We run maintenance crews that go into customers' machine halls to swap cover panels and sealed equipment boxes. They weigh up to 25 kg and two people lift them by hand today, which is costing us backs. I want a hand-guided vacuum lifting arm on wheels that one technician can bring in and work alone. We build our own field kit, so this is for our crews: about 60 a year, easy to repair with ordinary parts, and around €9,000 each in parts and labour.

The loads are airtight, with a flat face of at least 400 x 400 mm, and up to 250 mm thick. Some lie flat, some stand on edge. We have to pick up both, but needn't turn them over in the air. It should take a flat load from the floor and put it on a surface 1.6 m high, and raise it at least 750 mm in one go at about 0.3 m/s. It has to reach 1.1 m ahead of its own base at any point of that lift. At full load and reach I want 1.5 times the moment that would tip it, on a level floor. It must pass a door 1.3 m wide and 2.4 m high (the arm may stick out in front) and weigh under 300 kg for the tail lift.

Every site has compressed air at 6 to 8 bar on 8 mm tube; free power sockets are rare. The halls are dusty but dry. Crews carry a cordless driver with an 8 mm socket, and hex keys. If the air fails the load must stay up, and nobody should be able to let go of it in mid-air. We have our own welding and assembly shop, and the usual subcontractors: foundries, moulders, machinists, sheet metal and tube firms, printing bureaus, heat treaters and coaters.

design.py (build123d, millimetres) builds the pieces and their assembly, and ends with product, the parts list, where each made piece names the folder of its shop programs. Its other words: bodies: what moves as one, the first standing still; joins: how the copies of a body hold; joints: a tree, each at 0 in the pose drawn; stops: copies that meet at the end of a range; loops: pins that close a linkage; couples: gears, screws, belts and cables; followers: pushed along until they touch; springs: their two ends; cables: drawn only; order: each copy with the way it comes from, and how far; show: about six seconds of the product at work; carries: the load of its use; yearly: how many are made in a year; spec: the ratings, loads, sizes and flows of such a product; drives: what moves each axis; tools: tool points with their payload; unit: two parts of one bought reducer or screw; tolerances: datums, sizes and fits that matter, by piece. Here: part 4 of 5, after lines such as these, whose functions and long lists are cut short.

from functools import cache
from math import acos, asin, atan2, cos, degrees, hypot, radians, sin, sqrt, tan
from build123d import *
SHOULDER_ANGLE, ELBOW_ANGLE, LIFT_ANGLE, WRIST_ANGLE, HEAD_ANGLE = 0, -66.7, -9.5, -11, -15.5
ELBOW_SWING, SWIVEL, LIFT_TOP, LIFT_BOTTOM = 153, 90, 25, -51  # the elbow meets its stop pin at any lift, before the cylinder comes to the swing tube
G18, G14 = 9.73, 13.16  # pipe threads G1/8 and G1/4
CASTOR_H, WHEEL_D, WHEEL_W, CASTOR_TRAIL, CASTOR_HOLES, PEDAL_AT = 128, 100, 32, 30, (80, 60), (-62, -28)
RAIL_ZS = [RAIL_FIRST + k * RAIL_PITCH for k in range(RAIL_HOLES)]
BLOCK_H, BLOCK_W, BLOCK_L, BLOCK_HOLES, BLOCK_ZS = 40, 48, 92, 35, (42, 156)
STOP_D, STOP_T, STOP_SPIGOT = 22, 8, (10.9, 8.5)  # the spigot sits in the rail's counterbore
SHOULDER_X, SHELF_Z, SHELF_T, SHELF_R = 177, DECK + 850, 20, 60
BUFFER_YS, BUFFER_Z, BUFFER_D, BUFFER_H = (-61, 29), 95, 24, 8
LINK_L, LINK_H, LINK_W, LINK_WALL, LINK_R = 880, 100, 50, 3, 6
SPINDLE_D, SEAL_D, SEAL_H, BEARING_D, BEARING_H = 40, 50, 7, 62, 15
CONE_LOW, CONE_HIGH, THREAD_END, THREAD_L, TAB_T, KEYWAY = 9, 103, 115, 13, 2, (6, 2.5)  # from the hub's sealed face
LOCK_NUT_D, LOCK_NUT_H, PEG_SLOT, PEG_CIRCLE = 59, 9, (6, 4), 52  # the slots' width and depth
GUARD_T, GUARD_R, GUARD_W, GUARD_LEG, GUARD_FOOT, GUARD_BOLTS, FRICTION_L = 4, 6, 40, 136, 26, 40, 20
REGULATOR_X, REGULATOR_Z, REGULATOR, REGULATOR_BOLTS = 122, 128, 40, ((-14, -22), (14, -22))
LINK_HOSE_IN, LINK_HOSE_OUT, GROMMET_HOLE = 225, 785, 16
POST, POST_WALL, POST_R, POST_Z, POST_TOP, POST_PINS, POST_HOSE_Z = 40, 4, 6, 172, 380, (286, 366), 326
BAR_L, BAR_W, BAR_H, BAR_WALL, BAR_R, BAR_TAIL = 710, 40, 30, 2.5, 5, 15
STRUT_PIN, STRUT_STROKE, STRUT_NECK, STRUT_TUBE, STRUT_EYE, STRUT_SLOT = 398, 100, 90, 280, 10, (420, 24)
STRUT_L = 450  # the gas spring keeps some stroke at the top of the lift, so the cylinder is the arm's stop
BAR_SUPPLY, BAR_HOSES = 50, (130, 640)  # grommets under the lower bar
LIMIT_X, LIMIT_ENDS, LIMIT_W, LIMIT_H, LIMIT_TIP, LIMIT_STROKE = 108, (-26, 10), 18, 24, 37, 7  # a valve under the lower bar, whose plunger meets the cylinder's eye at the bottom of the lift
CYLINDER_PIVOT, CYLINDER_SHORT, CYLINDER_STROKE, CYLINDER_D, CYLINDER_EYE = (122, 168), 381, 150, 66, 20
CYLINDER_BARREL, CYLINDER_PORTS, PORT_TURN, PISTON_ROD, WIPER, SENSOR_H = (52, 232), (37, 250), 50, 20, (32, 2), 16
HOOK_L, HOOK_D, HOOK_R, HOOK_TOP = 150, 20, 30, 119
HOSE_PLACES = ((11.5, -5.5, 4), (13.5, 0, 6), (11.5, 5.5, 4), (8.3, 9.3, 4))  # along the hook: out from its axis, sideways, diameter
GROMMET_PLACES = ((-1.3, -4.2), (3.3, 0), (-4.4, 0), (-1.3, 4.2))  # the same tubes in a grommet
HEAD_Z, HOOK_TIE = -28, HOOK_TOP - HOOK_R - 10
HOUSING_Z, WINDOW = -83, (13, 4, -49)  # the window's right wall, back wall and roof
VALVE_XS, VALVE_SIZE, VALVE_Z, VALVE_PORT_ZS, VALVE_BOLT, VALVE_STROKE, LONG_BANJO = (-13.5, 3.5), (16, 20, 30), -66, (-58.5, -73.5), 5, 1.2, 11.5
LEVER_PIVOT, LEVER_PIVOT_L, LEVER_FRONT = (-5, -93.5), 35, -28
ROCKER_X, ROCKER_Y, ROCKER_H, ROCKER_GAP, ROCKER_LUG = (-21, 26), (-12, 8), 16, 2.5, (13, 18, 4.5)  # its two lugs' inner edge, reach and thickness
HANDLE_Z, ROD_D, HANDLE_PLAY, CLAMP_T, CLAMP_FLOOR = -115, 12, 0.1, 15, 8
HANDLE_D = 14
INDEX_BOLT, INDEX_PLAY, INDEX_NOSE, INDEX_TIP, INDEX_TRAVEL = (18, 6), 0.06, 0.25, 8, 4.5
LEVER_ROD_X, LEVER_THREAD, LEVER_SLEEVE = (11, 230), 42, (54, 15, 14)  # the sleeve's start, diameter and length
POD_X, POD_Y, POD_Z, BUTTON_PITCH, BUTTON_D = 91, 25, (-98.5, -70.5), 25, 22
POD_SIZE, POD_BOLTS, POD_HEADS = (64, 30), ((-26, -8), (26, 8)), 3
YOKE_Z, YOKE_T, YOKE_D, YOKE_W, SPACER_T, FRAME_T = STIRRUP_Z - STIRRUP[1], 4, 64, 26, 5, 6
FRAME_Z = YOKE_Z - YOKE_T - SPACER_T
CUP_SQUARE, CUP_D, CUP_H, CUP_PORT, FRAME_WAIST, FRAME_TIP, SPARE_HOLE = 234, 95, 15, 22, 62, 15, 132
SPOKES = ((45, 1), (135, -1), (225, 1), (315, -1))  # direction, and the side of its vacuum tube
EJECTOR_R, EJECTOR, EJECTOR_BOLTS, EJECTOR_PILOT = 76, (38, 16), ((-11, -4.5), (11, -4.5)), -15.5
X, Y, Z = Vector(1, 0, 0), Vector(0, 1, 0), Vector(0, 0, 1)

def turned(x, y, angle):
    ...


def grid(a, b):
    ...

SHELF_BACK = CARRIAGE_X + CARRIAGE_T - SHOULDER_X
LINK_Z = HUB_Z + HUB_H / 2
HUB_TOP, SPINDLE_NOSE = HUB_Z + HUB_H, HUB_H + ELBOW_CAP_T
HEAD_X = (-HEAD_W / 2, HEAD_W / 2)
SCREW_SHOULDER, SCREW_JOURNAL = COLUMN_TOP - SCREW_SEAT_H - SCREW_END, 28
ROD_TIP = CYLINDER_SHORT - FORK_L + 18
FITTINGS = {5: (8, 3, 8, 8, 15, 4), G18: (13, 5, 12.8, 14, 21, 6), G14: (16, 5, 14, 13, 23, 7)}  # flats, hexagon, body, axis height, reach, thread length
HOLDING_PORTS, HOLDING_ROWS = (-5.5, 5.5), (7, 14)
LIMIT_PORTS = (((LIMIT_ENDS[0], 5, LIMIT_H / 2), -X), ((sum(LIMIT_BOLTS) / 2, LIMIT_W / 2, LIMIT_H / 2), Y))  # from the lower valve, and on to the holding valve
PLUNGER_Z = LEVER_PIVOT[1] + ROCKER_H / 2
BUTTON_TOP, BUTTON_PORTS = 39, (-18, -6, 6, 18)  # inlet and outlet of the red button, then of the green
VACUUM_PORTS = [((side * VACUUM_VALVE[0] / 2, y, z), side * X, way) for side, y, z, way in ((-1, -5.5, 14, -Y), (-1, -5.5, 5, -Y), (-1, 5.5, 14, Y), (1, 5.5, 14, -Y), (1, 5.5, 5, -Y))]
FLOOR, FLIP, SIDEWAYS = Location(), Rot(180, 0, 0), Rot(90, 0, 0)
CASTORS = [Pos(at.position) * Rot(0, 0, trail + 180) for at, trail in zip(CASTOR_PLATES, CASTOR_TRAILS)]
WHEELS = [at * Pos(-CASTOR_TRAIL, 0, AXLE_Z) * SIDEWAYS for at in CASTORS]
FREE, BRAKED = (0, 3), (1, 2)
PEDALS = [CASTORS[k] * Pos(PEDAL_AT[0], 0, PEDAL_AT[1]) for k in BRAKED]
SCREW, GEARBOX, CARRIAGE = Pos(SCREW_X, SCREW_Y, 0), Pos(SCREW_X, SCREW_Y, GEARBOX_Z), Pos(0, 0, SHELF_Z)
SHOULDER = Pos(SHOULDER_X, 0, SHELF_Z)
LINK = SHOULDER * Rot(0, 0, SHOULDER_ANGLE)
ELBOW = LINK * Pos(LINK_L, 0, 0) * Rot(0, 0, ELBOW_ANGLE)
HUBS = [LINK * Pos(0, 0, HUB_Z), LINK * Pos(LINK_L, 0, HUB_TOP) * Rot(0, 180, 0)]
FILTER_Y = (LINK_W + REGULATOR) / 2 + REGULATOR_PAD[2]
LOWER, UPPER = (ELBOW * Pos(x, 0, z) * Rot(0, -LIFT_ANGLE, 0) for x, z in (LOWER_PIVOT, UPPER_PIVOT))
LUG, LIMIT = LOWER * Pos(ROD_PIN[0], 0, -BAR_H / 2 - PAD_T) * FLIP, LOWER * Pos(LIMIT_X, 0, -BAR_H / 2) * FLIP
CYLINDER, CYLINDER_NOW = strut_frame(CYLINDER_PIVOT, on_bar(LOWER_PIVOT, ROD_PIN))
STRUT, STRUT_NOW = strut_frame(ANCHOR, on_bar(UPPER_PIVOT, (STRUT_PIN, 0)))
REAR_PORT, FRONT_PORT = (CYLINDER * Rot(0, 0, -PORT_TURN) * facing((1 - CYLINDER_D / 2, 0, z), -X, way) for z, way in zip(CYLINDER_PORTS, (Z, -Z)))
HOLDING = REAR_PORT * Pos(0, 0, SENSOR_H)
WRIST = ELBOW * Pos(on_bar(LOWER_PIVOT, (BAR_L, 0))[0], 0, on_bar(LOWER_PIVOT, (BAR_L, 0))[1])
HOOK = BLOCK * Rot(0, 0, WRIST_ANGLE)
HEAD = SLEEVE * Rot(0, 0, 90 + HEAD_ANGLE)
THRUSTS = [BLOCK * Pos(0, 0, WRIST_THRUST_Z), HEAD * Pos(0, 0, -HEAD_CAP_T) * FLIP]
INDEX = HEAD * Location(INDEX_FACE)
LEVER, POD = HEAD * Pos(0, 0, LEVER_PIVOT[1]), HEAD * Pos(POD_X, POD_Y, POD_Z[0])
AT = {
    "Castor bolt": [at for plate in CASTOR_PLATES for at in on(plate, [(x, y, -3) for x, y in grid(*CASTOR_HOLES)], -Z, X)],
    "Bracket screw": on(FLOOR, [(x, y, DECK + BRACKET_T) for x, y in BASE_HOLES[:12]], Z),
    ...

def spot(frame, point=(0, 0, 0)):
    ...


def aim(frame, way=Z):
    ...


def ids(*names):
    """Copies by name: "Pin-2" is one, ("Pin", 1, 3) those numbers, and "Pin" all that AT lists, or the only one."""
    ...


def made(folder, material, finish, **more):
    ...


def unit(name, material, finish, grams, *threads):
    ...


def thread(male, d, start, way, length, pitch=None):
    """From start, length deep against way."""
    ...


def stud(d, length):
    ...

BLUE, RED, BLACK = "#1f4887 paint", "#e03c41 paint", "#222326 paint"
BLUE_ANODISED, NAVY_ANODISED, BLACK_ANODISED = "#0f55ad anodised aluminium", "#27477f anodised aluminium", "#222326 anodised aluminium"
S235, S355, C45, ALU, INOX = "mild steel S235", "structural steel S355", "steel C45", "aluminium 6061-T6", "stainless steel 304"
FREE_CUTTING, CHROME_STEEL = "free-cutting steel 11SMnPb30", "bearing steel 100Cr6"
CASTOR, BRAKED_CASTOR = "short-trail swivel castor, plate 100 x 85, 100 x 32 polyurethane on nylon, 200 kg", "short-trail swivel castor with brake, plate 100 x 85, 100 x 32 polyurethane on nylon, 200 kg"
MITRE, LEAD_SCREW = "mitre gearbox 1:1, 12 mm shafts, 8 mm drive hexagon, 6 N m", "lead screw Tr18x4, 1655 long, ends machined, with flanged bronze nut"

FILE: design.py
TAPER, AIR_CYLINDER = "taper roller bearing 32908, 40 x 62 x 15", "round air cylinder 63 x 150, double-acting, low-friction seals, cushioned, rear eye, 1870 N at 6 bar"
GAS_SPRING, ROTARY = f"gas spring with eyes 10/22, stroke {STRUT_STROKE}, length {STRUT_L} with its extension, 1200 N", "rotary push-in elbow G1/8, 6 mm tube, ball bearing, 10 bar"
PLUNGER_VALVE, BUTTONS = "3/2 plunger valve, normally closed, manifold mounted, M5, switches between 0.3 and 0.6 of its 1.2 stroke, 23 N, 10 bar", "twin 3/2 push-button valve, 22 mm buttons, 12 N, 4 mm push-in ports, 10 bar"
LIMIT_VALVE = "3/2 plunger valve, normally open, 4 mm push-in ports, shuts and vents its outlet after 1.5 of its 7 stroke, 15 N, 10 bar"
SUCTION_CUP = "flat suction cup 95 mm, nitrile vulcanised to an aluminium back, M8 mount, M5 port with screen, 350 N at -60 kPa"
SMALL_ELBOW = unit("compact push-in elbow M5, 4 mm tube, 10 bar", "brass", "nickel", 4, stud(5, 4))
SMALL_FITTING = unit("compact push-in fitting M5, 4 mm tube, straight, 10 bar", "brass", "nickel", 3, stud(5, 4))

PIECES = {
    "Base plate": made("base_plate", S235, BLUE), "Ballast slab": made("ballast_slab", S235, BLUE), "Castor bracket": made("castor_bracket", S235, BLUE), "Push hoop": made("push_hoop", S235, BLUE), "Hoop foot": made("hoop_foot", S235, BLUE),
    "Column": made("column", S355, BLUE), "Column foot": made("column_foot", S355, BLUE), "Column cap": made("column_cap", S355, BLUE), "Bearing plate": made("bearing_plate", S355, BLUE),
    "Rail stop": made("rail_stop", FREE_CUTTING, "zinc steel"), "Coupling": made("coupling", FREE_CUTTING, "zinc steel"), "Nut block": made("nut_block", ALU, "#6b6b68 anodised aluminium"),
    "Carriage plate": made("carriage_plate", S355, BLUE), "Shelf": made("shelf", S355, BLUE), "Shoulder flange": made("shoulder_flange", S355, RED),
    "Shoulder spindle": made("shoulder_spindle", "alloy steel 42CrMo4", "steel", threads=[thread(True, SPINDLE_D, (0, 0, THREAD_END), Z, THREAD_L, 1.5)]), "Brake cap": made("brake_cap", ALU, BLACK_ANODISED),
    "Seal ring": made("seal_ring", C45, "steel"), "Tab washer": made("tab_washer", S355, "steel"),
    "Slotted nut": made("slotted_nut", C45, "blackened steel", threads=[thread(False, SPINDLE_D, (0, 0, LOCK_NUT_H), Z, LOCK_NUT_H, 1.5)]),
    "Shoulder hub": made("shoulder_hub", S355, RED), "Elbow hub": made("elbow_hub", S355, RED), "Swing tube": made("swing_tube", S355, RED), "Regulator pad": made("regulator_pad", S235, RED),
    "Elbow spindle": made("elbow_spindle", S355, RED, threads=[thread(True, SPINDLE_D, (0, 0, THREAD_END), Z, THREAD_L, 1.5)]), "Elbow cap": made("elbow_cap", ALU, BLACK_ANODISED), "Elbow guard": made("elbow_guard", INOX, "stainless steel"),
    "Post": made("post", S355, RED), "Cylinder clevis": made("cylinder_clevis", S355, RED),
    "Root cheek right": made("root_cheek_right", ALU, NAVY_ANODISED), "Root cheek left": made("root_cheek_left", ALU, NAVY_ANODISED),
    "Pivot pin": made("pivot_pin", C45, "steel"), "Anchor pin": made("anchor_pin", C45, "steel"), "Trunnion": made("trunnion", C45, "zinc steel"), "Spring carrier": made("spring_carrier", ALU, "aluminium"),
    "Root disc": made("root_disc", "stainless steel 303", "stainless steel"), "Wrist disc": made("wrist_disc", "stainless steel 303", "stainless steel"),
    "Lower bar": made("lower_bar", S355, RED), "Upper bar": made("upper_bar", S355, RED), "Bar boss": made("bar_boss", S355, RED), "Bar rib": made("bar_rib", S235, RED),
    "Strut boss": made("strut_boss", S355, RED), "Strut pin": made("strut_pin", C45, "steel"), "Lug pad": made("lug_pad", S355, RED), "Rod lug": made("rod_lug", C45, "zinc steel"),
    "Wrist cheek right": made("wrist_cheek_right", ALU, NAVY_ANODISED), "Wrist cheek left": made("wrist_cheek_left", ALU, NAVY_ANODISED), "Wrist block": made("wrist_block", ALU, BLUE_ANODISED),
    "Wrist spindle": made("wrist_spindle", S355, BLACK), "Hook": made("hook", S355, BLACK), "Head spindle": made("head_spindle", S355, BLACK), "Stop disc": made("stop_disc", C45, "blackened steel"),
    "Head cap": made("head_cap", ALU, BLUE_ANODISED), "Valve housing": made("valve_housing", ALU, BLUE_ANODISED),
    "Lever housing": made("lever_housing", "aluminium 7075-T6", BLUE_ANODISED), "Clamp cap": made("clamp_cap", ALU, BLUE_ANODISED),  # the lever housing guides the latch's bolt, so it is of the strong alloy
    "Rocker": made("rocker", C45, "blackened steel", threads=[thread(False, 12, (ROCKER_X[1], 0, 0), X, 18)]), "Lever spring": made("lever_spring", "spring steel", "steel"),
    "Tappet": made("tappet", "brass C360", "brass"), "Index hub": made("index_hub", S355, "zinc steel"),
    "Index pin": made("index_pin", "alloy steel 42CrMo4", "blackened steel"), "Index body": made("index_body", ALU, BLACK_ANODISED), "Index spring": made("index_spring", "spring steel", "steel"),
    "Lever rod": made("lever_rod", "alloy steel 42CrMo4", "nickel", threads=[thread(True, 12, (0, 0, 0), -Z, LEVER_THREAD)]), "Button pod": made("button_pod", "PA12", "#222326 plastic"),
    "Handlebar": made("handlebar", S355, "zinc steel"), "Handlebar leg": made("handlebar_leg", S355, "zinc steel"), "Leg sleeve": made("leg_sleeve", S355, "zinc steel"), "Stirrup": made("stirrup", S355, "zinc steel"),
    "Yoke": made("yoke", S355, BLACK), "Yoke spacer": made("yoke_spacer", ALU, BLACK_ANODISED), "Cross frame": made("cross_frame", ALU, BLACK_ANODISED),
    "Distributor": made("distributor", ALU, BLACK_ANODISED), "Valve bracket": made("valve_bracket", INOX, "stainless steel"), "Wrist ring": made("wrist_ring", C45, "blackened steel"),

    **{f"{kind} {part}": unit(name, material, finish, grams) for kind, name in (("Castor", CASTOR), ("Braked castor", BRAKED_CASTOR))
       for part, material, finish, grams in (("plate", "steel", "zinc steel", 295), ("fork", "steel", "zinc steel", 360), ("wheel", "PA6", "white plastic", 135), ("tyre", "polyurethane", "#9c3a26 plastic", 65))},
    "Braked castor pedal": unit(BRAKED_CASTOR, "steel", "black lacquer", 40),
    "Rail": unit("profile rail size 25, 1610 long", CHROME_STEEL, "ground steel", 5170),  # its screws and the blocks' are class 12.9
    "Guide block": unit("guide block size 25, six rows of balls, with wipers, 31.7 kN, static roll moment 700 N m", CHROME_STEEL, "ground steel", 560, *(thread(False, 6, (x, y, BLOCK_H), Z, 8) for x, y in grid(BLOCK_HOLES, BLOCK_HOLES))),
    "Lift screw": unit(LEAD_SCREW, C45, "#7d786c steel", 2650, thread(True, 12, (0, 0, SCREW_SHOULDER + SCREW_JOURNAL), Z, 17)), "Lift nut": unit(LEAD_SCREW, "bronze", "bronze", 110),
    "Gearbox housing": unit(MITRE, "aluminium", "aluminium", 150), "Gearbox output": unit(MITRE, "steel", "steel", 65), "Gearbox input": unit(MITRE, "steel", "steel", 55),
    "Screw bearing outer": {"bought": "BEARING 6001"}, "Screw bearing inner": {"bought": "BEARING 6001"}, "Screw spacer": unit("spacer ring 12 x 16.5 x 4", "steel", "steel", 3),
    "Screw circlip": {**unit("internal circlip DIN 472 for a 28 bore, 1.2 thick", "spring steel", "blackened steel", 1.8), "flexible": True},
    "Buffer": unit("rubber buffer 24 x 8, M6 stud", "rubber", "black rubber", 8, stud(6, 10)),
    "Bearing cup": unit(TAPER, CHROME_STEEL, "ground steel", 56), "Bearing cone": unit(TAPER, CHROME_STEEL, "ground steel", 104),
    "Hub circlip": {**unit("bore circlip DIN 472 62 x 2, groove 65 x 2.15", "spring steel", "blackened steel", 11), "flexible": True},
    "Shaft seal": unit("radial shaft seal 50 x 62 x 7", "rubber NBR", "black rubber", 14),
    "Shoulder knob": unit("cross knob 90, stud M8 x 25", "PA6-GF30", "black plastic", 60, stud(8, 25)), "Balance knob": unit("star knob 44, stud M8 x 55", "PA6-GF30", "black plastic", 45, stud(8, 55)),
    "Wrist knob": unit("star knob 32, brass-tipped stud M6 x 16", "PA6-GF30", "black plastic", 15, stud(6, 16)), "Index knob": unit("star knob 20, stud M4 x 25", "PA6-GF30", "black plastic", 6, stud(4, 25)),
    "Friction screw": unit("set screw M8 x 20 with brass tip", "steel", "blackened steel", 6, stud(8, FRICTION_L)),
    "Link grommet": unit("rubber grommet for a 16 mm hole, 3 mm panel", "rubber", "black rubber", 1), "Bar grommet": unit("rubber grommet for a 16 mm hole, 2.5 mm panel", "rubber", "black rubber", 1),
    "Post grommet": unit("rubber grommet for a 16 mm hole, 4 mm panel", "rubber", "black rubber", 1), "Riser plug": unit("screw plug M5 x 5 with thread sealant, hexagon socket", "brass", "nickel", 0.6, stud(5, 5)),
    "Post plug": unit("tube plug 40 x 40", "LDPE", "#e03c41 plastic", 6), "Bar plug": unit("tube plug 40 x 30", "LDPE", "black plastic", 4),
    "Filter regulator": unit("filter regulator G1/4 with lock-out and check valve, 0.5 to 8 bar", "PA6-GF30", "black plastic", 220, thread(False, G14, (-REGULATOR / 2, 0, 0), -X, 9), thread(False, G18, (REGULATOR / 2, 0, 0), X, 8)),
    "Inlet elbow": unit("compact push-in elbow G1/4, 8 mm tube, 10 bar", "brass", "nickel", 22, stud(G14, 7)), "Regulator outlet": unit("push-in fitting G1/8, 6 mm tube, straight, 10 bar", "brass", "nickel", 11, stud(G18, 6)),
    "Rotary elbow body": unit(ROTARY, "PBT", "black plastic", 6), "Rotary elbow stud": unit(ROTARY, "brass", "nickel", 10, stud(G18, 6)),
    "Supply elbow": unit("push-in banjo G1/8 with hexagon socket, 6 mm tube, 10 bar", "brass", "black plastic", 15, stud(G18, 6)),
    "Cylinder elbow": unit("pressure-reducing banjo G1/8 with free return, 4 mm tube, 1 to 8 bar, set to 2 bar", "brass", "black plastic", 24, stud(G18, 6)),
    "Set-down valve": unit("pneumatic threshold sensor, G1/8 banjo, opens under 0.6 bar, 4 mm push-in ports, 10 bar", "brass", "nickel", 25, stud(G18, 6), thread(False, G18, (0, 0, SENSOR_H), Z, 7)),
    "Limit valve": unit(LIMIT_VALVE, "PA6-GF30", "black plastic", 25), "Limit plunger": unit(LIMIT_VALVE, "stainless steel", "stainless steel", 4),
    "Port plug": unit("sealed screw plug G1/8, hexagon socket", "brass", "nickel", 6, stud(G18, 6)), "Gallery plug": unit("round-headed screw plug M5 x 5 with thread sealant, hexagon socket", "brass", "nickel", 1.7, stud(5, 5)),
    "Post shim": unit("shim ring 12 x 18 x 1.1", "steel", "steel", 1), "Tube stopper": unit("blanking plug for a 4 mm push-in socket", "PBT", "black plastic", 0.3),
    "Pivot bush": unit("flanged composite bush 12 x 14 x 9, flange 20", "steel with bronze and PTFE lining", "tin-plated steel", 4),
    "Wrist bush": unit("wrapped composite bush 20 x 23 x 8", "steel with bronze and PTFE lining", "tin-plated steel", 6), "Head bush": unit("wrapped composite bush 20 x 23 x 10", "steel with bronze and PTFE lining", "tin-plated steel", 7.5),
    "Tail bush": unit("wrapped composite bush 12 x 14 x 8", "steel with bronze and PTFE lining", "tin-plated steel", 2.4),
    "Head collar": unit("set collar DIN 705 B, 20 x 32 x 14, cross drilled 5", "steel", "steel", 51), "Collar pin": unit("slotted spring pin ISO 8752 5 x 28, heavy duty, 17.54 kN", "spring steel", "steel", 2.6),
    **{name: unit(f"hardened dowel pin {d} m6 x {length}, steel, ISO 8734", "hardened steel, 60 HRC", "ground steel", grams) for name, d, length, grams in (
        ("Tilt pin", 4, 8, 0.79), ("Brake key", 5, 16, 2.47), ("Wrist stop pin", 6, 24, 5.33), ("Head stop pin", 6, 24, 5.33), ("Elbow stop pin", 10, 30, 18.5))},
    "Stirrup nut": unit("hexagon weld nut DIN 929 M6", S235, "zinc steel", 3, thread(False, 6, (0, 0, 5), Z, 5)),
    "Gas spring tube": unit(GAS_SPRING, S235, "#3c3c3e paint", 260), "Gas spring rod": unit(GAS_SPRING, C45, "chrome", 140),
    "Cylinder body": unit(AIR_CYLINDER, "stainless steel 304 and aluminium", "stainless steel", 1050, *(thread(False, G18, (*turned(1 - CYLINDER_D / 2, 0, -PORT_TURN), z), Vector(*turned(-1, 0, -PORT_TURN)), 7) for z in CYLINDER_PORTS)),
    "Rod wiper": unit(AIR_CYLINDER, "polyurethane", "#14785a plastic", 2),
    "Cylinder rod": unit(AIR_CYLINDER, "stainless steel", "chrome", 780, thread(True, 16, (0, 0, ROD_TIP), Z, 32, 1.5)),
    "Rod fork": unit("fork end ISO 8140 16 x 32, M16x1.5", "steel", "zinc steel", 290, thread(False, 16, (0, 0, -32), Z, 32, 1.5)),
    "Clevis pin": unit("clevis pin 12 x 36 with circlip groove", C45, "zinc steel", 36), "Fork pin": unit("clevis pin 16 x 36 with circlip groove", C45, "zinc steel", 62),
    "Clevis circlip": {**unit("external circlip 12 x 1", "spring steel", "blackened steel", 0.5), "flexible": True}, "Fork circlip": {**unit("external circlip 16 x 1", "spring steel", "blackened steel", 0.7), "flexible": True},
    "Holding valve": unit("double pilot-operated check valve with throttles and manual bleed, G1/8 banjo, 4 mm push-in ports, 10 bar", "aluminium", BLUE_ANODISED, 35, stud(G18, 6)),
    **{f"{place} bearing {part}": unit("thrust ball bearing 51104, 20 x 35 x 10", CHROME_STEEL, "ground steel", grams) for place in ("Wrist", "Head") for part, grams in (("seat", 14.4), ("balls", 9.8), ("race", 14.8))},
    "Cable tie": {**unit("black nylon tie 2.5 x 120, tail cut off", "PA6", "black plastic", 0.3), "flexible": True},
    "Lift valve": unit(PLUNGER_VALVE, "aluminium", "aluminium", 24, *(thread(False, 5, (0, -VALVE_SIZE[1], z - VALVE_Z), -Y, 5) for z in VALVE_PORT_ZS)), "Valve plunger": unit(PLUNGER_VALVE, "stainless steel", "stainless steel", 1.5),
    "Valve silencer": unit("exhaust throttle with silencer M5", "brass", "nickel", 3, stud(5, 4)), "Ejector silencer": unit("sintered bronze silencer M5, 12 x 19", "bronze", "brass", 8, stud(5, 4)),
    **{name: SMALL_ELBOW for name in ("Distributor elbow", "Vacuum valve elbow", "Pilot fitting", "Ejector elbow", "Cup elbow")}, **{name: SMALL_FITTING for name in ("Distributor fitting", "Ejector inlet")},
    "Head elbow": unit("push-in banjo M5 with hexagon socket, 4 mm tube, 10 bar", "brass", "nickel", 5, stud(5, 4)),
    "Long elbow": unit("extended push-in banjo M5 with hexagon socket, 4 mm tube, 10 bar", "brass", "nickel", 8, stud(5, 4)),
    "Lever pivot screw": unit("shoulder screw 6 x 35, M5", "steel", "blackened steel", 11, thread(True, 5, (0, 0, -LEVER_PIVOT_L), Z, 8)),
    "Button valve": unit(BUTTONS, "PA6-GF30", "#4a4846 plastic", 60, *(thread(False, 3, (x, y, 0), Z, 8) for x, y in POD_BOLTS)), "Release button": unit(BUTTONS, "ABS", "#e0343f plastic", 2), "Grip button": unit(BUTTONS, "ABS", "#14a56b plastic", 2),
    **{name: unit(f"rubber grip with collar for a {bar} mm bar, 112 long", "rubber", "#2c2c2e rubber", grams) for name, bar, grams in (("Grip", ROD_D, 60), ("Handlebar grip", HANDLE_D, 55))},
    "Lever sleeve": unit("rubber sleeve for a 12 mm bar, 14 long", "rubber", "black rubber", 1.2),
    "Vacuum valve": unit("5/2 bistable air-piloted valve with detent, open exhausts, M5, 10 bar", "aluminium", "aluminium", 30, *(thread(False, 5, at, way, 5) for at, way, _ in VACUUM_PORTS)),
    "Ejector": unit("vacuum ejector with non-return valve and a vent that is open while its pilot has air, 0.5 nozzle, M5, -85 kPa, 14 l/min at 6 bar", "aluminium", "#1f62b5 paint", 25,
                    *(thread(False, 5, at, way, 5) for at, way in (((-EJECTOR[0] / 2, 0, 0), -X), ((EJECTOR[0] / 2, 0, 0), X), ((-6, EJECTOR[1] / 2, 0), Y)))),
    "Cup back": unit(SUCTION_CUP, "aluminium", "#4677a8 paint", 135, thread(False, 8, (0, 0, 0), Z, 11), thread(False, 5, (0, CUP_PORT, FRAME_T), Z, 5)), "Cup lip": unit(SUCTION_CUP, "rubber NBR", "black rubber", 35),

    **{name: {"bought": size} for size, names in {
        "ISO4017 M8x12": ["Castor bolt"], "ISO4017 M10x30": ["Foot bolt"], "ISO7380 M10x30": ["Bracket screw"], "ISO7380 M10x40": ["Ballast screw"], "ISO7380 M4x6": ["Side screw", "Rim screw"], "ISO7380 M5x8": ["Strut pin screw"], "ISO7380 M5x12": ["Guard screw"], "ISO7380 M6x12": ["Stirrup screw"], "ISO7380 M8x16": ["Cup screw"],
        "ISO4762 M3x8": ["Lock screw", "Index screw"], "ISO4762 M3x20": ["Distributor screw", "Ejector screw"], "ISO4762 M3x25": ["Valve screw", "Vacuum valve screw", "Limit valve screw"], "ISO4762 M3x30": ["Button valve screw"], "ISO4762 M4x20": ["Pod screw"], "ISO4762 M4x40": ["Regulator screw"],
        "ISO4762 M5x12": ["Gearbox screw", "Elbow cap screw", "Stop disc screw"], "ISO4762 M5x16": ["Head cap screw", "Clamp screw"], "ISO4762 M5x25": ["Nut block screw", "Yoke screw"], "ISO4762 M5x50": ["Housing screw"],
        "ISO4762 M6x16": ["Block screw"], "ISO4762 M6x20": ["Rail screw"], "ISO4762 M6x40": ["Rail stop screw"],
        "ISO4762 M8x25": ["Bearing plate screw"], "ISO4762 M10x25": ["Flange screw"], "ISO4026 M3x3": ["Grease plug"], "ISO4026 M5x5": ["Coupling screw"], "ISO4026 M5x8": ["Nut set screw"],
        "ISO10642 M5x16": ["Root disc screw"], "ISO10642 M6x16": ["Root cheek screw", "Wrist cheek screw"], "ISO10642 M6x25": ["Wrist disc screw"], "ISO10642 M8x16": ["Lug screw"],
        "ISO7040 M5": ["Yoke nut"], "ISO7040 M8": ["Balance nut"], "ISO10511 M3": ["Vacuum valve nut"], "ISO7040 M12": ["Screw lock nut"], "ISO4032 M12": ["Lever nut"], "ISO4035 M16x1.5": ["Rod nut"],
        "ISO2338 5x18": ["Wrist dowel"], "ORING 4x1.5": ["Valve O-ring"],
    }.items() for name in names},
}
PIECES.update({name: {**piece, "finish": "zinc steel"} for name, piece in PIECES.items() if piece.get("bought", "").startswith(("ISO4762", "ISO7380", "ISO10642")) and name not in ("Rail screw", "Block screw")})

CASTOR_NAMES = {k: (kind, n + 1) for kind, ks in (("Castor", FREE), ("Braked castor", BRAKED)) for n, k in enumerate(ks)}
ALL_FOUR = (1, 2, 3, 4)


def castor(k, *parts):
    kind, n = CASTOR_NAMES[k]
    return [f"{kind} {part}-{n}" for part in parts]


BODIES = {
    "trolley": ids("Base plate"),
    **{f"fork {k + 1}": castor(k, "fork") for k in range(4)}, **{f"wheel {k + 1}": castor(k, "wheel", "tyre") for k in range(4)}, **{f"pedal {k + 1}": castor(k, "pedal") for k in BRAKED},
    "drive shaft": ids("Gearbox input"),
    "screw": ids("Lift screw", "Gearbox output", "Coupling", "Coupling screw", "Screw bearing inner", "Screw spacer", "Screw lock nut"),
    "carriage": ids(("Guide block", 1, 2), "Nut block", "Lift nut", "Nut set screw", "Carriage plate", "Shelf", "Block screw", "Nut block screw", "Buffer", "Shoulder flange", "Flange screw", "Shoulder spindle",
                    "Brake key", "Brake cap", "Shoulder knob", "Seal ring-1", ("Bearing cone", 1, 2), "Tab washer-1", "Slotted nut-1", "Lock screw-1"),
    "swing link": ids("Shoulder hub", "Elbow hub", "Swing tube", ("Hub circlip", *ALL_FOUR), ("Bearing cup", *ALL_FOUR), ("Shaft seal", 1, 2), "Link grommet", "Regulator pad", "Filter regulator", "Regulator screw", "Inlet elbow", "Regulator outlet",
                      "Elbow stop pin", "Elbow cap", "Elbow cap screw", "Elbow guard", "Guard screw", "Friction screw", "Rotary elbow body"),
    "post": ids("Post", "Elbow spindle", "Seal ring-2", ("Bearing cone", 3, 4), "Tab washer-2", "Slotted nut-2", "Lock screw-2", "Rotary elbow stud", "Post plug", "Post grommet", "Port plug", "Supply elbow-1", "Cylinder clevis",
                "Clevis pin", "Clevis circlip", "Root cheek right", "Root cheek left", ("Pivot pin", *ALL_FOUR), "Post shim", "Root cheek screw", "Trunnion", "Anchor pin", "Spring carrier", "Balance knob", "Balance nut", "Root disc", "Root disc screw"),
    "lower bar": ids("Lower bar", ("Bar boss", *ALL_FOUR), ("Pivot bush", *ALL_FOUR), "Lug pad", "Rod lug", "Lug screw", "Bar grommet", "Bar plug-1", "Limit valve", "Limit valve screw"),
    "limit plunger": ids("Limit plunger"),
    "upper bar": ids("Upper bar", ("Bar boss", 5, 6, 7, 8), ("Pivot bush", 5, 6, 7, 8), "Bar rib", "Bar plug-2", "Strut boss", "Strut pin", "Strut pin screw"),
    "cylinder": ids("Cylinder body", "Rod wiper", "Set-down valve", "Holding valve", "Cylinder elbow"), "piston": ids("Cylinder rod", "Rod nut", "Rod fork", "Fork pin", "Fork circlip"),
    "strut": ids("Gas spring tube"), "strut rod": ids("Gas spring rod"),
    "wrist": ids("Wrist block", "Wrist cheek right", "Wrist cheek left", ("Pivot pin", 5, 6), "Wrist cheek screw", "Wrist dowel", "Wrist disc", "Wrist disc screw", "Wrist bush", "Wrist bearing seat", "Wrist stop pin", "Wrist knob", "Grease plug"),
    "hook": ids("Hook", "Wrist spindle", "Head spindle", "Wrist ring", "Wrist bearing race", "Stop disc", "Stop disc screw", "Rim screw", "Head stop pin", "Head collar", "Collar pin", "Head bearing race", "Cable tie"),
    "wrist balls": ids("Wrist bearing balls"), "head balls": ids("Head bearing balls"),

    "head": ids("Valve housing", "Head cap", "Head bush", "Tail bush", "Valve O-ring", "Head bearing seat", "Side screw", "Head cap screw", "Riser plug", "Gallery plug", ("Lift valve", 1, 2), "Valve screw", "Valve silencer", "Head elbow", "Long elbow",
                "Supply elbow-2", "Lever housing", "Housing screw", "Lever pivot screw", "Lever spring", "Clamp cap", "Clamp screw", "Index body", "Index screw", "Index spring",
                "Button pod", "Pod screw", "Button valve", "Button valve screw"),
    "lever": ids("Rocker", "Lever rod", "Lever nut", "Lever sleeve", "Grip"),
    "lower plunger": ids("Valve plunger-1"), "raise plunger": ids("Valve plunger-2"), "release button": ids("Release button"), "grip button": ids("Grip button"),
    "raise tappet": ids("Tappet-1"), "lower tappet": ids("Tappet-2"), "index": ids("Index pin", "Index knob"),
    "gripper": ids("Cross frame", "Handlebar", "Index hub", "Tilt pin", "Handlebar leg", "Leg sleeve", "Handlebar grip", ("Stirrup", 1, 2), "Yoke", "Stirrup screw", "Stirrup nut", "Yoke spacer", "Yoke screw", "Yoke nut", "Distributor", "Distributor screw", "Distributor elbow",
                   "Distributor fitting", "Valve bracket", "Vacuum valve", "Vacuum valve screw", "Vacuum valve nut", "Vacuum valve elbow", "Pilot fitting", ("Ejector", *ALL_FOUR), "Ejector screw", "Ejector inlet", "Ejector silencer",
                   "Ejector elbow", "Tube stopper", ("Cup back", *ALL_FOUR), ("Cup lip", *ALL_FOUR), "Cup screw", "Cup elbow"),
}


def join(kind, piece, *others):
    return [[other, ids(piece)[0], kind] for other in ids(*others)]


JOINS = [  # MAG fillets, and a full-penetration double-bevel weld on the shelf; TIG with ground toes on the hook and the handlebar and, dressed flush, round the bars' bosses; the stirrups' nuts are tacked
    *join("weld", "Push hoop", ("Hoop foot", 1, 2)), *join("weld", "Column", "Column foot", "Column cap"), *join("weld", "Carriage plate", "Shelf"), *join("weld", "Swing tube", "Shoulder hub", "Elbow hub", "Regulator pad"),
    *join("weld", "Post", "Elbow spindle", "Cylinder clevis"), *join("weld", "Lower bar", ("Bar boss", *ALL_FOUR), "Lug pad"), *join("weld", "Upper bar", ("Bar boss", 5, 6, 7, 8), "Bar rib", "Strut boss"),
    *join("weld", "Hook", "Wrist spindle", "Head spindle"), *join("weld", "Handlebar", "Index hub", "Handlebar leg", "Leg sleeve"), *join("weld", "Handlebar leg", "Stirrup-1"), *join("weld", "Leg sleeve", "Stirrup-2"),
    *([f"Stirrup nut-{k}", f"Stirrup-{k}", "weld"] for k in (1, 2)),
    *join("press", "Bearing plate", "Screw bearing outer"), *join("press", "Shoulder spindle", "Shoulder flange", "Brake key"),
    *join("press", "Shoulder hub", ("Bearing cup", 1, 2), "Shaft seal-1"), *join("press", "Elbow hub", ("Bearing cup", 3, 4), "Shaft seal-2", "Elbow stop pin"),
    *join("snap", "Shoulder hub", ("Hub circlip", 1, 2)), *join("snap", "Elbow hub", ("Hub circlip", 3, 4)), *join("snap", "Bearing plate", "Screw circlip"), *join("snap", "Post", "Post grommet"),
    *join("snap", "Swing tube", "Link grommet"), *join("snap", "Lower bar", "Bar grommet"), *join("snap", "Clevis pin", "Clevis circlip"), *join("snap", "Fork pin", "Fork circlip"),
    *join("press", "Post", "Post plug"), *join("press", "Lower bar", "Bar plug-1"), *join("press", "Upper bar", "Bar plug-2"),
    *([f"Pivot bush-{k}", f"Bar boss-{k}", "press"] for k in range(1, 9)),
    *join("press", "Wrist block", "Wrist bush", "Wrist dowel", "Wrist stop pin"), *join("press", "Head spindle", "Head stop pin"), *join("press", "Collar pin", "Head spindle", "Head collar"),
    *join("press", "Head cap", "Head bush"), *join("press", "Valve housing", "Tail bush"),
    *join("press", "Lever rod", "Lever sleeve", "Grip"), *join("press", "Handlebar", "Handlebar grip"), *join("press", "Index hub", "Tilt pin"),
    *join("snap", "Ejector-1", "Tube stopper"), *join("tie", "Hook", "Cable tie"),
]


def joint(name, kind, base, moves, frame, way, span=None, **more):
    return {"name": name, "type": kind, "on": base, "moves": moves, "at": spot(frame), "axis": aim(frame, way), **({"range": [round(v, 2) for v in span]} if span else {}), **more}


def about(angle, swing):
    return -swing - angle, swing - angle


def buffer_angle(y):
    """The swing link's angle when its side meets the outer edge of the buffer at y."""
    x, edge = SHELF_BACK + BUFFER_H, abs(y) + BUFFER_D / 2
    return round((degrees(atan2(edge, x) - asin(LINK_W / 2 / hypot(x, edge)))) * y / abs(y) - SHOULDER_ANGLE, 2)


HEIGHT = (RAIL_ZS[0] + STOP_D / 2 + BLOCK_L / 2 - SHELF_Z - BLOCK_ZS[0], RAIL_ZS[-1] - STOP_D / 2 - BLOCK_L / 2 - SHELF_Z - BLOCK_ZS[1])
SHOULDER_SWING, LIFT = [buffer_angle(y) for y in BUFFER_YS], (LIFT_BOTTOM - LIFT_ANGLE, LIFT_TOP - LIFT_ANGLE)
TAPPET_NAMES = ("raise tappet", "lower tappet")
LEVER_ROCK = round(degrees(asin(ROCKER_GAP / (HEAD_X[1] - LEVER_PIVOT[0]))), 2)

JOINTS = [
    joint("height", "slide", "trolley", "carriage", SHOULDER, Z, HEIGHT, holds_by=ids("Lift nut", "Lift screw")),
    joint("shoulder", "hinge", "carriage", "swing link", SHOULDER, Z, SHOULDER_SWING, holds_by=ids("Brake cap", "Shoulder hub")),
    joint("elbow", "hinge", "swing link", "post", ELBOW, Z, about(ELBOW_ANGLE, ELBOW_SWING), holds_by=ids("Friction screw", "Elbow spindle")),
    joint("lift", "hinge", "post", "lower bar", LOWER, -Y, LIFT), joint("limit plunger", "slide", "lower bar", "limit plunger", LIMIT, -Z, (0, LIMIT_STROKE)),
    joint("upper bar", "hinge", "post", "upper bar", UPPER, -Y), joint("wrist level", "hinge", "lower bar", "wrist", WRIST, Y),
    joint("cylinder pivot", "hinge", "post", "cylinder", CYLINDER, Y), joint("piston", "slide", "cylinder", "piston", CYLINDER, Z, (CYLINDER_SHORT - CYLINDER_NOW, CYLINDER_SHORT + CYLINDER_STROKE - CYLINDER_NOW)),
    joint("strut pivot", "hinge", "post", "strut", STRUT, Y), joint("strut rod", "slide", "strut", "strut rod", STRUT, Z, (STRUT_L - STRUT_STROKE - STRUT_NOW, STRUT_L - STRUT_NOW)),
    joint("wrist", "hinge", "wrist", "hook", HOOK, Z, about(WRIST_ANGLE, SWIVEL), holds_by=ids("Wrist knob", "Wrist spindle")),
    joint("head", "hinge", "hook", "head", HEAD, Z, about(HEAD_ANGLE, SWIVEL)),
    joint("tool", "hinge", "head", "gripper", HEAD * Pos(0, 0, HANDLE_Z), X, about(0, SWIVEL), holds_by=ids("Index pin", "Index hub"), after={"index": INDEX_TRAVEL}),
    joint("index", "slide", "head", "index", INDEX, Z, (0, INDEX_TRAVEL), holds_by="hand"),
    joint("lift lever", "hinge", "head", "lever", LEVER * Pos(LEVER_PIVOT[0], 0, 0), -Y, about(0, LEVER_ROCK), holds_by="hand"),
    *(joint(name, "slide", "head", name, HEAD * Pos(x, WINDOW[1] - VALVE_SIZE[1] / 2, PLUNGER_Z), Z, (0, VALVE_STROKE)) for name, x in zip(("lower plunger", "raise plunger"), VALVE_XS)),
    *(joint(name, "slide", "head", name, at, -Z, (0, ROCKER_GAP)) for name, at in zip(TAPPET_NAMES, AT["Tappet"])),
    *(joint(name, "slide", "head", name, POD * Pos(s * BUTTON_PITCH / 2, 0, BUTTON_TOP), -Z, (0, 3), holds_by="hand") for name, s in (("release button", -1), ("grip button", 1))),
    joint("wrist balls", "hinge", "wrist", "wrist balls", THRUSTS[0], Z), joint("head balls", "hinge", "head", "head balls", THRUSTS[1], Z),
    joint("screw", "hinge", "trolley", "screw", GEARBOX, Z), joint("drive shaft", "hinge", "trolley", "drive shaft", GEARBOX, Y),
    *(joint(f"swivel {k + 1}", "hinge", "trolley", f"fork {k + 1}", CASTORS[k], Z) for k in range(4)),
    *(joint(f"wheel {k + 1}", "hinge", f"fork {k + 1}", f"wheel {k + 1}", WHEELS[k], Z) for k in range(4)),
    *(joint(f"pedal {k + 1}", "hinge", f"fork {k + 1}", f"pedal {k + 1}", at, -Y, (0, 15), holds_by=castor(k, "pedal", "fork")) for k, at in zip(BRAKED, PEDALS)),
]
STOPS = [{"joint": name, "at": next(j for j in JOINTS if j["name"] == name)["range"][end], "between": ids(*pair)} for name, pairs in {
    "height": (("Guide block-1", "Rail stop-1"), ("Guide block-2", "Rail stop-2")), "shoulder": (("Swing tube", "Buffer-1"), ("Swing tube", "Buffer-2")),
    "elbow": (("Cylinder clevis", "Elbow stop pin"),) * 2, "wrist": (("Stop disc", "Wrist stop pin"),) * 2,
    "head": (("Head stop pin", "Head cap"),) * 2, "tool": (("Tilt pin", "Lever housing"),) * 2,
    "lift lever": (("Rocker", "Lever housing"), ("Rocker", "Valve housing")), "index": (("Index knob", "Index body"), ("Index pin", "Index body")),
}.items() for end, pair in enumerate(pairs)]


# ---- air: there is no electric part
# Supply 6 to 8 bar, 56 l/min for the ejectors and 70 more while lifting: G1/4 inlet, filter regulator with lock-out, 6 mm tube, hollow elbow spindle, 6 mm tube, the head's gallery.
# Lift: the rocker opens the raise or the lower valve; each feeds one side of the cylinder by a 4 mm tube, through the holding valve, which shuts the air in at rest or if the supply fails.
# The rod side gets only 2 bar, so that the head comes down with 150 N at most, besides its load.
# The lower line passes the limit valve first. At the bottom of the lift, 3 degrees before the piston would meet its cap, that valve shuts and vents the line, so the load always hangs on air.
# Grip: the green button sets the bistable valve, which feeds four ejectors through the distributor; each empties its own cup through a non-return valve. The cups hold 1400 N at -60 kPa.
# If the supply fails, the non-return valves keep the vacuum, the vents' pilots have no pressure, and the load is let down by the holding valve's bleed.
# Release: the red button is fed from the lower line through the limit valve and the set-down valve. So it works only while the lever is held down above the bottom and the cylinder has emptied,
# which it does only with the load standing. It resets the bistable valve, whose second outlet then holds the four ejectors' vents open until green is pressed again, so the cups lift off freely.
# The arm cannot spring up, since no pressure is left under the piston.
def along(body, frame, *points):
    return [[body, spot(frame, point), aim(frame, way)] for point, way in points]


def socket(body, frame, thread, out, straight=False, extra=0):
    """The mouth of a push-in fitting; out is 1 where a tube starts, -1 where it ends."""
    axis, reach = FITTINGS[thread][3:5]
    return along(body, frame, ((0, 0, reach - 2), out * Z) if straight else ((reach, 0, axis + extra), out * X))


def tube(d, *stretches):
    return {"d": d, "finish": "black plastic", "through": [point for stretch in stretches for point in stretch]}


def to_the_head(place):
    """From the lower bar's front grommet, up between the wrist cheeks and over the hook."""
    (out, y, _), (x, side) = HOSE_PLACES[place], GROMMET_PLACES[place]
    exit_x, over = BAR_HOSES[1] + x, HOOK_TOP + out
    return (along("lower bar", LOWER, ((exit_x - 20, y, 6), X), ((exit_x, side, -BAR_H / 2), -Z))
            + along("wrist", WRIST, ((-45, y, -40), X), ((5, y, -40), X), ((35, y, -8), Z), ((58, y, 35), X + Z / 2))
            + along("hook", HOOK, ((-out, y, 68), Z), ((-out, y, HOOK_TOP - HOOK_R), Z), ((HOOK_R, y, over), X), ((HOOK_L - HOOK_R, y, over), X), ((HOOK_L + out, y, HOOK_TOP - HOOK_R), -Z), ((HOOK_L + out, y, HOOK_TIE - 2), -Z)))


def round_the_cylinder(k):
    """From the holding valve's two sockets or the set-down valve's, over the cylinder and in a slack loop down its side."""
    frame, port, row = ((HOLDING, 0, 1), (HOLDING, 1, 1), (REAR_PORT, 0, 0))[k]
    wide = 5 * k
    return (along("cylinder", frame, ((18, HOLDING_PORTS[port], HOLDING_ROWS[row]), X), ((50 + wide, HOLDING_PORTS[port], HOLDING_ROWS[row]), X))
            + along("cylinder", CYLINDER, ((-39, 0, 116 + wide), -Y), ((-28, -28, 118 + wide), X - Y), ((8, -38, 116 + wide), X), ((34 + wide, -32, 88), -Z), ((8, -38, 58 - wide), -X)))


def from_the_cylinder(k):
    """The raise line (1) or the red button's feed (2): on through the lower bar."""
    x, place = BAR_HOSES[0] + 5 * k - 7.5, k + 1
    return (round_the_cylinder(k) + along("lower bar", LOWER, ((x - 3, -26, -29), Y), ((x, 0, -BAR_H / 2), Z + Y / 3), ((x + 22, HOSE_PLACES[place][1], 2), X)) + to_the_head(place))


def limit_socket(k, out):
    at, way = LIMIT_PORTS[k]
    return along("lower bar", LIMIT, (at, out * way))


def through_the_supply_grommet(radius=17):
    """Half a turn from the limit valve's inlet into the lower bar, beside the supply tube."""
    centre = LOWER * Pos(BAR_SUPPLY + radius, -4, radius - (BAR_H + LIMIT_H) / 2)
    return [point for angle in range(0, 181, 45) for point in along("lower bar", centre * Rot(0, angle, 0), ((0, 0, -radius), -X))]


def vent_socket(k, side):
    """Where the vents' pilot line, running anticlockwise, enters (-1) or leaves (1) an ejector."""
    return along("gripper", HEAD * Rot(0, 0, SPOKES[k][0]), ((EJECTOR_R + EJECTOR_PILOT, side * EJECTOR[1] / 2, FRAME_Z + EJECTOR[1] / 2), Y))


def button_socket(k, out):
    return along("head", POD, ((BUTTON_PORTS[k], 0, -18), -out * Z))


LINK_BOTTOM = LINK_Z - LINK_H / 2
CABLES = [
    tube(6, socket("swing link", AT["Regulator outlet"][0], G18, 1, True),
         along("swing link", LINK, ((LINK_HOSE_IN - 26, FILTER_Y, REGULATOR_Z), X), ((LINK_HOSE_IN, LINK_W / 2 - 1, REGULATOR_Z), -Y), ((LINK_HOSE_IN + 24, 0, REGULATOR_Z), X),
               ((LINK_HOSE_OUT - 25, 0, LINK_BOTTOM + 26), X), ((LINK_HOSE_OUT, 0, LINK_BOTTOM), -Z), ((LINK_HOSE_OUT + 32, 0, 20), X)), socket("swing link", HUBS[1] * Pos(0, 0, SPINDLE_NOSE), G18, -1)),
    tube(6, socket("post", AT["Supply elbow"][0], G18, 1), along("post", ELBOW, ((-42, 0, POST_HOSE_Z - 22), Z), ((-POST / 2, 0, POST_HOSE_Z), X), ((POST / 2, 0, POST_HOSE_Z), X)),
         along("post", ELBOW, ((48, 0, POST_HOSE_Z - 30), -Z), ((60, 0, 255), X - 2 * Z), ((105, 0, 228), X)), along("lower bar", LOWER, ((BAR_SUPPLY - 2, 1.5, -BAR_H / 2), Z + X / 4), ((BAR_SUPPLY + 28, 1, 8), X), ((BAR_HOSES[0] + 30, 0, 8), X)), to_the_head(1),
         along("head", HEAD, ((-20, -14, 66), -X - 1.5 * Z), ((-48, 10, 10), -Z)), socket("head", AT["Supply elbow"][1], G18, -1)),
    tube(4, round_the_cylinder(0), along("lower bar", LOWER, ((LIMIT_X - 13, -32, -34), 2 * Y + Z)), limit_socket(1, -1)),
    tube(4, limit_socket(0, 1), through_the_supply_grommet(), along("lower bar", LOWER, ((BAR_HOSES[0] + 30, -6, 7), X)), to_the_head(0),
         along("head", HEAD, ((-32, -20, 62), -X - Z), ((-78, -24, -5), -Z)), socket("head", AT["Head elbow"][0], 5, -1)),
    tube(4, from_the_cylinder(1), along("head", HEAD, ((-16, -26, 56), -X - 1.5 * Z), ((-56, -32, -25), -Z)), socket("head", AT["Long elbow"][0], 5, -1, extra=LONG_BANJO)),
    tube(4, from_the_cylinder(2), along("head", HEAD, ((18, 8, 52), Y - 1.5 * Z), ((20, 44, -20), -Z), ((59, 67, -95), -Z)), along("head", POD, ((-21, 18, -40), -Y)), button_socket(0, -1)),
    tube(4, along("cylinder", HOLDING, ((18, HOLDING_PORTS[1], HOLDING_ROWS[0]), X)), socket("cylinder", FRONT_PORT, G18, -1, extra=SENSOR_H / 2)),
    tube(4, along("cylinder", HOLDING, ((18, HOLDING_PORTS[0], HOLDING_ROWS[0]), X), ((42, -7.5, 9.5), X), ((55, 0, -1), 11 * Y - 16 * Z), ((42, 7.5, -11.5), -X)), along("cylinder", REAR_PORT, ((18, HOLDING_PORTS[1], HOLDING_ROWS[0]), -X))),
    tube(4, socket("head", AT["Head elbow"][2], 5, 1), along("head", HEAD, ((54, 58, -94), (1, 1, -2))), along("head", POD, ((-7, 15, -43), X - 3 * Y)), button_socket(2, -1)),
    # Both buttons' feeds stay above the right leg's sweep. The three tubes to the gripper pass in front of its legs, with slack for the whole tilt
    tube(4, socket("head", AT["Head elbow"][1], 5, 1), along("head", HEAD, ((-84, -46, -64), -Z)), along("gripper", HEAD, ((-71, -38, -155), X)), socket("gripper", AT["Vacuum valve elbow"][0], 5, -1)),
    tube(4, button_socket(1, 1), along("head", POD, ((-10, -15, -34), (-4, -5, 0))), along("gripper", HEAD, ((42, -52, -132), -X)), socket("gripper", AT["Pilot fitting"][0], 5, -1)),
    tube(4, button_socket(3, 1), along("head", POD, ((2, -9, -59), (-2, -1, 0))), along("gripper", HEAD, ((42, -56, -148), -X)), socket("gripper", AT["Pilot fitting"][1], 5, -1)),
    tube(4, socket("gripper", AT["Vacuum valve elbow"][2], 5, 1), along("gripper", HEAD, ((-18, 55, -175), Y - 2 * Z)), vent_socket(1, -1)),
    *(tube(4, vent_socket(k, 1), along("gripper", HEAD * Rot(0, 0, SPOKES[k][0] + 45), ((EJECTOR_R - 12, 0, FRAME_Z + EJECTOR[1] / 2), Y)), vent_socket((k + 1) % 4, -1)) for k in (1, 2, 3)),
    tube(4, socket("gripper", AT["Vacuum valve elbow"][1], 5, 1), along("gripper", HEAD, ((-5, -38, -168), (4, 1, -1))), socket("gripper", AT["Distributor elbow"][0], 5, -1)),
    *(tube(4, socket("gripper", a, 5, 1, True), socket("gripper", b, 5, -1, True)) for a, b in zip(AT["Distributor fitting"], AT["Ejector inlet"])),
    *(tube(4, socket("gripper", a, 5, 1), socket("gripper", b, 5, -1)) for a, b in zip(AT["Ejector elbow"], AT["Cup elbow"])),
]


# ---- order of assembly
# Welded groups are machined where their programs say so, and coated, before anything else goes on them.
# Pipe threads get sealant; the screws of pins, discs, coupling, bearing nuts, rod lug, latch knob and stirrups get threadlocker; bearings, lift screw, rocker and latch get grease.
def first(*names):
    return [{"put": ids(*names)}]


def put(frame, way, travel, *names):
    return [{"put": [copy for name in names for copy in ([name] if name[0] == "@" else ids(name))], "from": aim(frame, way), "travel": travel}]


def drive(travel, name, *numbers):
    """Screws, pins and fittings go in along their own axes; those that look the same way in one step."""
    steps = {}
    for k in numbers or range(1, len(AT[name]) + 1):
        steps.setdefault(tuple(round(v, 4) + 0 for v in aim(AT[name][k - 1])), []).append(k)
    return [step for ks in steps.values() for step in put(AT[name][ks[0] - 1], Z, travel, (name, *ks))]


def route(frame, copy, *moves):
    """A way in of several straight moves, from its place outward."""
    return [{"put": [copy], "path": [[v * move.length for v in aim(frame, move)] for move in moves]}]


def group(name, *steps):
    return [{"group": name, "steps": [step for some in steps for step in some]}]


def sequence(*steps):
    return [step for some in steps for step in some]


def bar_bosses(bar, ks):
    return sequence(put(bar, -Y, 12, ("Bar boss", *ks[:2])), put(bar, Y, 12, ("Bar boss", *ks[2:])))


def castor_bolt(k, number):
    """Comes in beside the fork, or from behind over the wheel."""
    x, y, _ = (CASTORS[k].inverse() * AT["Castor bolt"][number - 1]).position
    return route(CASTORS[k], f"Castor bolt-{number}", -Z * 12.5, -X * 75 if x < 0 and abs(y) < WHEEL_W / 2 else Vector(max(x, 0), y).normalized() * 25, -Z * 120)


def hub_bearings(k):
    """Both cups, and the first cone behind the seal; the second cone follows once the hub is on its spindle."""
    ends = [put(HUBS[k], way, 36, ("Hub circlip", n)) + put(HUBS[k], way, 35, ("Bearing cup", n)) for n, way in ((2 * k + 1, -Z), (2 * k + 2, Z))]
    return sequence(*ends, put(HUBS[k], -Z, 30, ("Bearing cone", 2 * k + 1)), put(HUBS[k], -Z, 10, f"Shaft seal-{k + 1}"))


ORDER = sequence(
    first("Base plate"),
    *(group(f"corner {k + 1}", first(f"Castor bracket-{k + 1}"), put(FLOOR, -Z, 20, *castor(k, "plate", "fork", "wheel", "tyre", *["pedal"] * (k in BRAKED))),
            *(castor_bolt(k, 4 * k + n) for n in ALL_FOUR))
      + put(FLOOR, Z, 120, f"@corner {k + 1}") for k in range(4)),
    drive(32, "Bracket screw"), put(FLOOR, Z, 25, "Ballast slab"), drive(42, "Ballast screw"),
    group("hoop", first("Push hoop"), put(FLOOR, -Z, 10, ("Hoop foot", 1, 2))), put(FLOOR, Z, 30, "@hoop"),
    group("column", first("Column"), put(FLOOR, -Z, 10, "Column foot"), put(FLOOR, Z, 10, "Column cap")), put(FLOOR, Z, 30, "@column"), drive(32, "Foot bolt"),
    put(FLOOR, X, 20, "Rail"), drive(32, "Rail screw"), put(FLOOR, Z, 1060, "Guide block-1"), put(FLOOR, Z, 950, "Guide block-2"), drive(12, "Rail stop"), drive(42, "Rail stop screw"),
    put(FLOOR, X, 20, "Gearbox housing", "Gearbox output", "Gearbox input"), drive(14, "Gearbox screw"), put(FLOOR, Z, 25, "Coupling"),
    group("lift screw", first("Lift screw", "Lift nut"), put(FLOOR, Z, 970, "Nut block"), drive(10, "Nut set screw")), put(FLOOR, Z, 25, "@lift screw"), drive(7, "Coupling screw"),
    group("top bearing", first("Bearing plate"), put(FLOOR, Z, 10, "Screw bearing outer", "Screw bearing inner"), put(FLOOR, Z, 6, "Screw circlip")), put(FLOOR, Z, 35, "@top bearing"), drive(27, "Bearing plate screw"),
    put(FLOOR, Z, 20, "Screw spacer"), put(FLOOR, Z, 20, "Screw lock nut"),
    group("carriage", first("Carriage plate"), put(FLOOR, X, 10, "Shelf")), put(FLOOR, X, 20, "@carriage"), drive(25, "Block screw"), drive(32, "Nut block screw"), drive(12, "Buffer"),
    group("shoulder", first("Shoulder flange"), put(FLOOR, -Z, 160, "Shoulder spindle"), drive(12, "Brake key"), put(FLOOR, Z, 125, "Seal ring-1")), put(FLOOR, Z, 22, "@shoulder"), drive(38, "Flange screw"),
    group("swing link", first("Swing tube"), put(LINK, -X, 35, "Shoulder hub"), put(LINK, X, 15, "Elbow hub"), put(LINK, Y, 10, "Regulator pad"), hub_bearings(0), hub_bearings(1), drive(8, "Link grommet"), drive(25, "Elbow stop pin"),
          put(LINK, Y, 10, "Filter regulator"), drive(47, "Regulator screw"), drive(9, "Inlet elbow"), drive(8, "Regulator outlet")),
    put(FLOOR, Z, 130, "@swing link"), put(FLOOR, Z, 36, "Bearing cone-2"), put(FLOOR, Z, 20, "Tab washer-1"), put(FLOOR, Z, 20, "Slotted nut-1"), drive(20, "Lock screw", 1), put(FLOOR, Z, 10, "Brake cap"), put(FLOOR, Z, 27, "Shoulder knob"),
    group("post", first("Elbow spindle"), put(FLOOR, Z, 35, "Post"), put(ELBOW, X, 15, "Cylinder clevis"), drive(190, "Port plug"), drive(15, "Supply elbow", 1), put(FLOOR, Z, 8, "Post plug"), drive(8, "Post grommet"),
          put(FLOOR, -Z, 132, "Seal ring-2")),
    put(FLOOR, Z, 130, "@post"), put(FLOOR, -Z, 42, "Bearing cone-4"), put(FLOOR, -Z, 27, "Tab washer-2"), put(FLOOR, -Z, 27, "Slotted nut-2"), drive(27, "Lock screw", 2), put(FLOOR, -Z, 10, "Elbow cap"), drive(18, "Elbow cap screw"),
    put(FLOOR, -Z, 8, "Rotary elbow stud", "Rotary elbow body"), put(LINK, X, 30, "Elbow guard"), drive(14, "Guard screw"), drive(27, "Friction screw"),
    group("left root cheek", first("Root cheek left"), drive(5, "Pivot pin", *ALL_FOUR), drive(18, "Root cheek screw", 5, 6, 7, 8), put(ELBOW, -Y, 50, ("Post shim", 3, 4))),
    put(ELBOW, Y, 55, "@left root cheek"), drive(6, "Post shim", 1, 2),
    group("lower bar", first("Lower bar"), bar_bosses(LOWER, ALL_FOUR), put(LOWER, -Z, 10, "Lug pad"), drive(10, "Pivot bush", *ALL_FOUR), drive(8, "Bar grommet"), drive(7, "Bar plug", 1), put(LOWER, -Z, 10, "Rod lug"), drive(18, "Lug screw"),
          put(LOWER, -Z, 10, "Limit valve", "Limit plunger"), drive(30, "Limit valve screw")),
    put(ELBOW, -Y, 55, "@lower bar"),
    group("balance knob", first("Trunnion"), put(FLOOR, Z, 57, "Balance knob"), put(FLOOR, -Z, 43, "Balance nut")),
    group("upper bar", first("Upper bar"), bar_bosses(UPPER, (5, 6, 7, 8)), drive(17, "Strut boss"), put(UPPER, Z, 10, "Bar rib"), drive(10, "Pivot bush", 5, 6, 7, 8), drive(7, "Bar plug", 2),
          put(UPPER, -Z, 35, "Gas spring tube", "Gas spring rod"), put(UPPER, -Y, 42, "Strut pin"), drive(13, "Strut pin screw"), put(ELBOW, -X, 25, "Spring carrier"), put(FLOOR, Z, 20, "@balance knob")),
    put(ELBOW, -Y, 55, "@upper bar"), put(ELBOW, -Y, 12, "Root cheek right"), drive(18, "Root cheek screw", *ALL_FOUR),
    group("wrist", first("Wrist block"), drive(20, "Wrist bush"), drive(12, "Wrist dowel"), drive(21, "Wrist stop pin"), drive(5, "Grease plug"), put(FLOOR, Z, 12, "Wrist bearing seat", "Wrist bearing balls", "Wrist bearing race"), put(WRIST, Y, 10, "Wrist cheek left"),
          drive(5, "Wrist disc", 2), drive(27, "Wrist disc screw", 2), drive(5, "Pivot pin", 5, 6), drive(18, "Wrist cheek screw", 3, 4)),
    put(WRIST, Y, 55, "@wrist"), put(WRIST, -Y, 10, "Wrist cheek right"), drive(18, "Wrist cheek screw", 1, 2), drive(5, "Wrist disc", 1), drive(27, "Wrist disc screw", 1),
    # a fitting strap holds the gas spring short while the anchor pin goes in or comes out; the strap is slack, and comes off, with the forearm lowered
    put(ELBOW, -Y, 65, "Anchor pin"), drive(5, "Root disc"), drive(18, "Root disc screw"),
    group("cylinder", first("Cylinder body", "Cylinder rod", "Rod wiper"), put(CYLINDER, Z, 30, "Rod nut"), put(CYLINDER, Z, 20, "Rod fork"),
          put(REAR_PORT, Z, 8, "Set-down valve"), put(HOLDING, Z, 8, "Holding valve"), put(FRONT_PORT, Z, 8, "Cylinder elbow")),
    route(CYLINDER, "@cylinder", X * 35 + Z * 7, Z * 60),
    drive(42, "Clevis pin"), drive(38, "Fork pin"), put(ELBOW, Y, 6, "Clevis circlip", "Fork circlip"),
    group("hook", first("Hook"), put(FLOOR, -Z, 14, "Wrist spindle", "Head spindle"), drive(14, "Head stop pin")), put(FLOOR, Z, 12, "Wrist ring"), put(FLOOR, Z, 45, "@hook"),
    put(FLOOR, -Z, 10, "Stop disc"), drive(18, "Stop disc screw"), drive(8, "Rim screw"), put(WRIST, X, 14, "Wrist knob"),
    group("head cap", first("Head cap"), put(FLOOR, -Z, 12, "Head bush"), drive(8, "Side screw", 1, 2)), put(FLOOR, -Z, 54, "@head cap"),
    put(FLOOR, -Z, 37, "Head bearing seat", "Head bearing balls", "Head bearing race"), put(FLOOR, -Z, 26, "Head collar"), drive(32, "Collar pin"),
    group("handlebar", first("Handlebar"), put(HEAD, -X, 250, "Index hub"), put(FLOOR, -Z, 10, "Handlebar leg"), put(FLOOR, -Z, 18, "Leg sleeve"), put(FLOOR, -Z, 10, ("Stirrup", 1, 2)), put(HEAD, -Y, 20, "Stirrup nut"), drive(8, "Tilt pin"),
          drive(115, "Handlebar grip")),
    group("lever", first("Lever housing"), drive(8, "Side screw", 4), put(FLOOR, Z, 25, "Rocker"), drive(50, "Lever pivot screw"), put(FLOOR, -Z, 28, "Tappet"), put(FLOOR, -Z, 20, "Lever spring"),
          put(FLOOR, -Z, 15, "@handlebar"), route(HEAD, "Clamp cap-1", -Z * 17, -Y * 60), drive(25, "Clamp screw"),
          put(INDEX, Z, 35, "Index pin"), put(INDEX, Z, 15, "Index spring"), put(INDEX, Z, 15, "Index body"), drive(10, "Index screw"), put(INDEX, Z, 27, "Index knob")),
    group("control block", first("Valve housing"), drive(38, "Tail bush"), drive(8, "Riser plug"), drive(8, "Gallery plug"), drive(8, "Side screw", 3), drive(30, "Valve O-ring"), *(put(HEAD, -Y, 30, f"Lift valve-{k}", f"Valve plunger-{k}") for k in (1, 2)),
          drive(27, "Valve screw"), drive(6, "Valve silencer"), drive(8, "Head elbow"), drive(6, "Long elbow"), drive(8, "Supply elbow", 2), put(FLOOR, -Z, 15, "@lever"), drive(59, "Housing screw")),
    put(FLOOR, -Z, 37, "@control block"), drive(22, "Head cap screw"),
    group("lever rod", first("Lever rod"), put(HEAD, -X, 28, "Lever nut"), put(HEAD, X, 180, "Lever sleeve")), put(HEAD, X, 18, "@lever rod"),
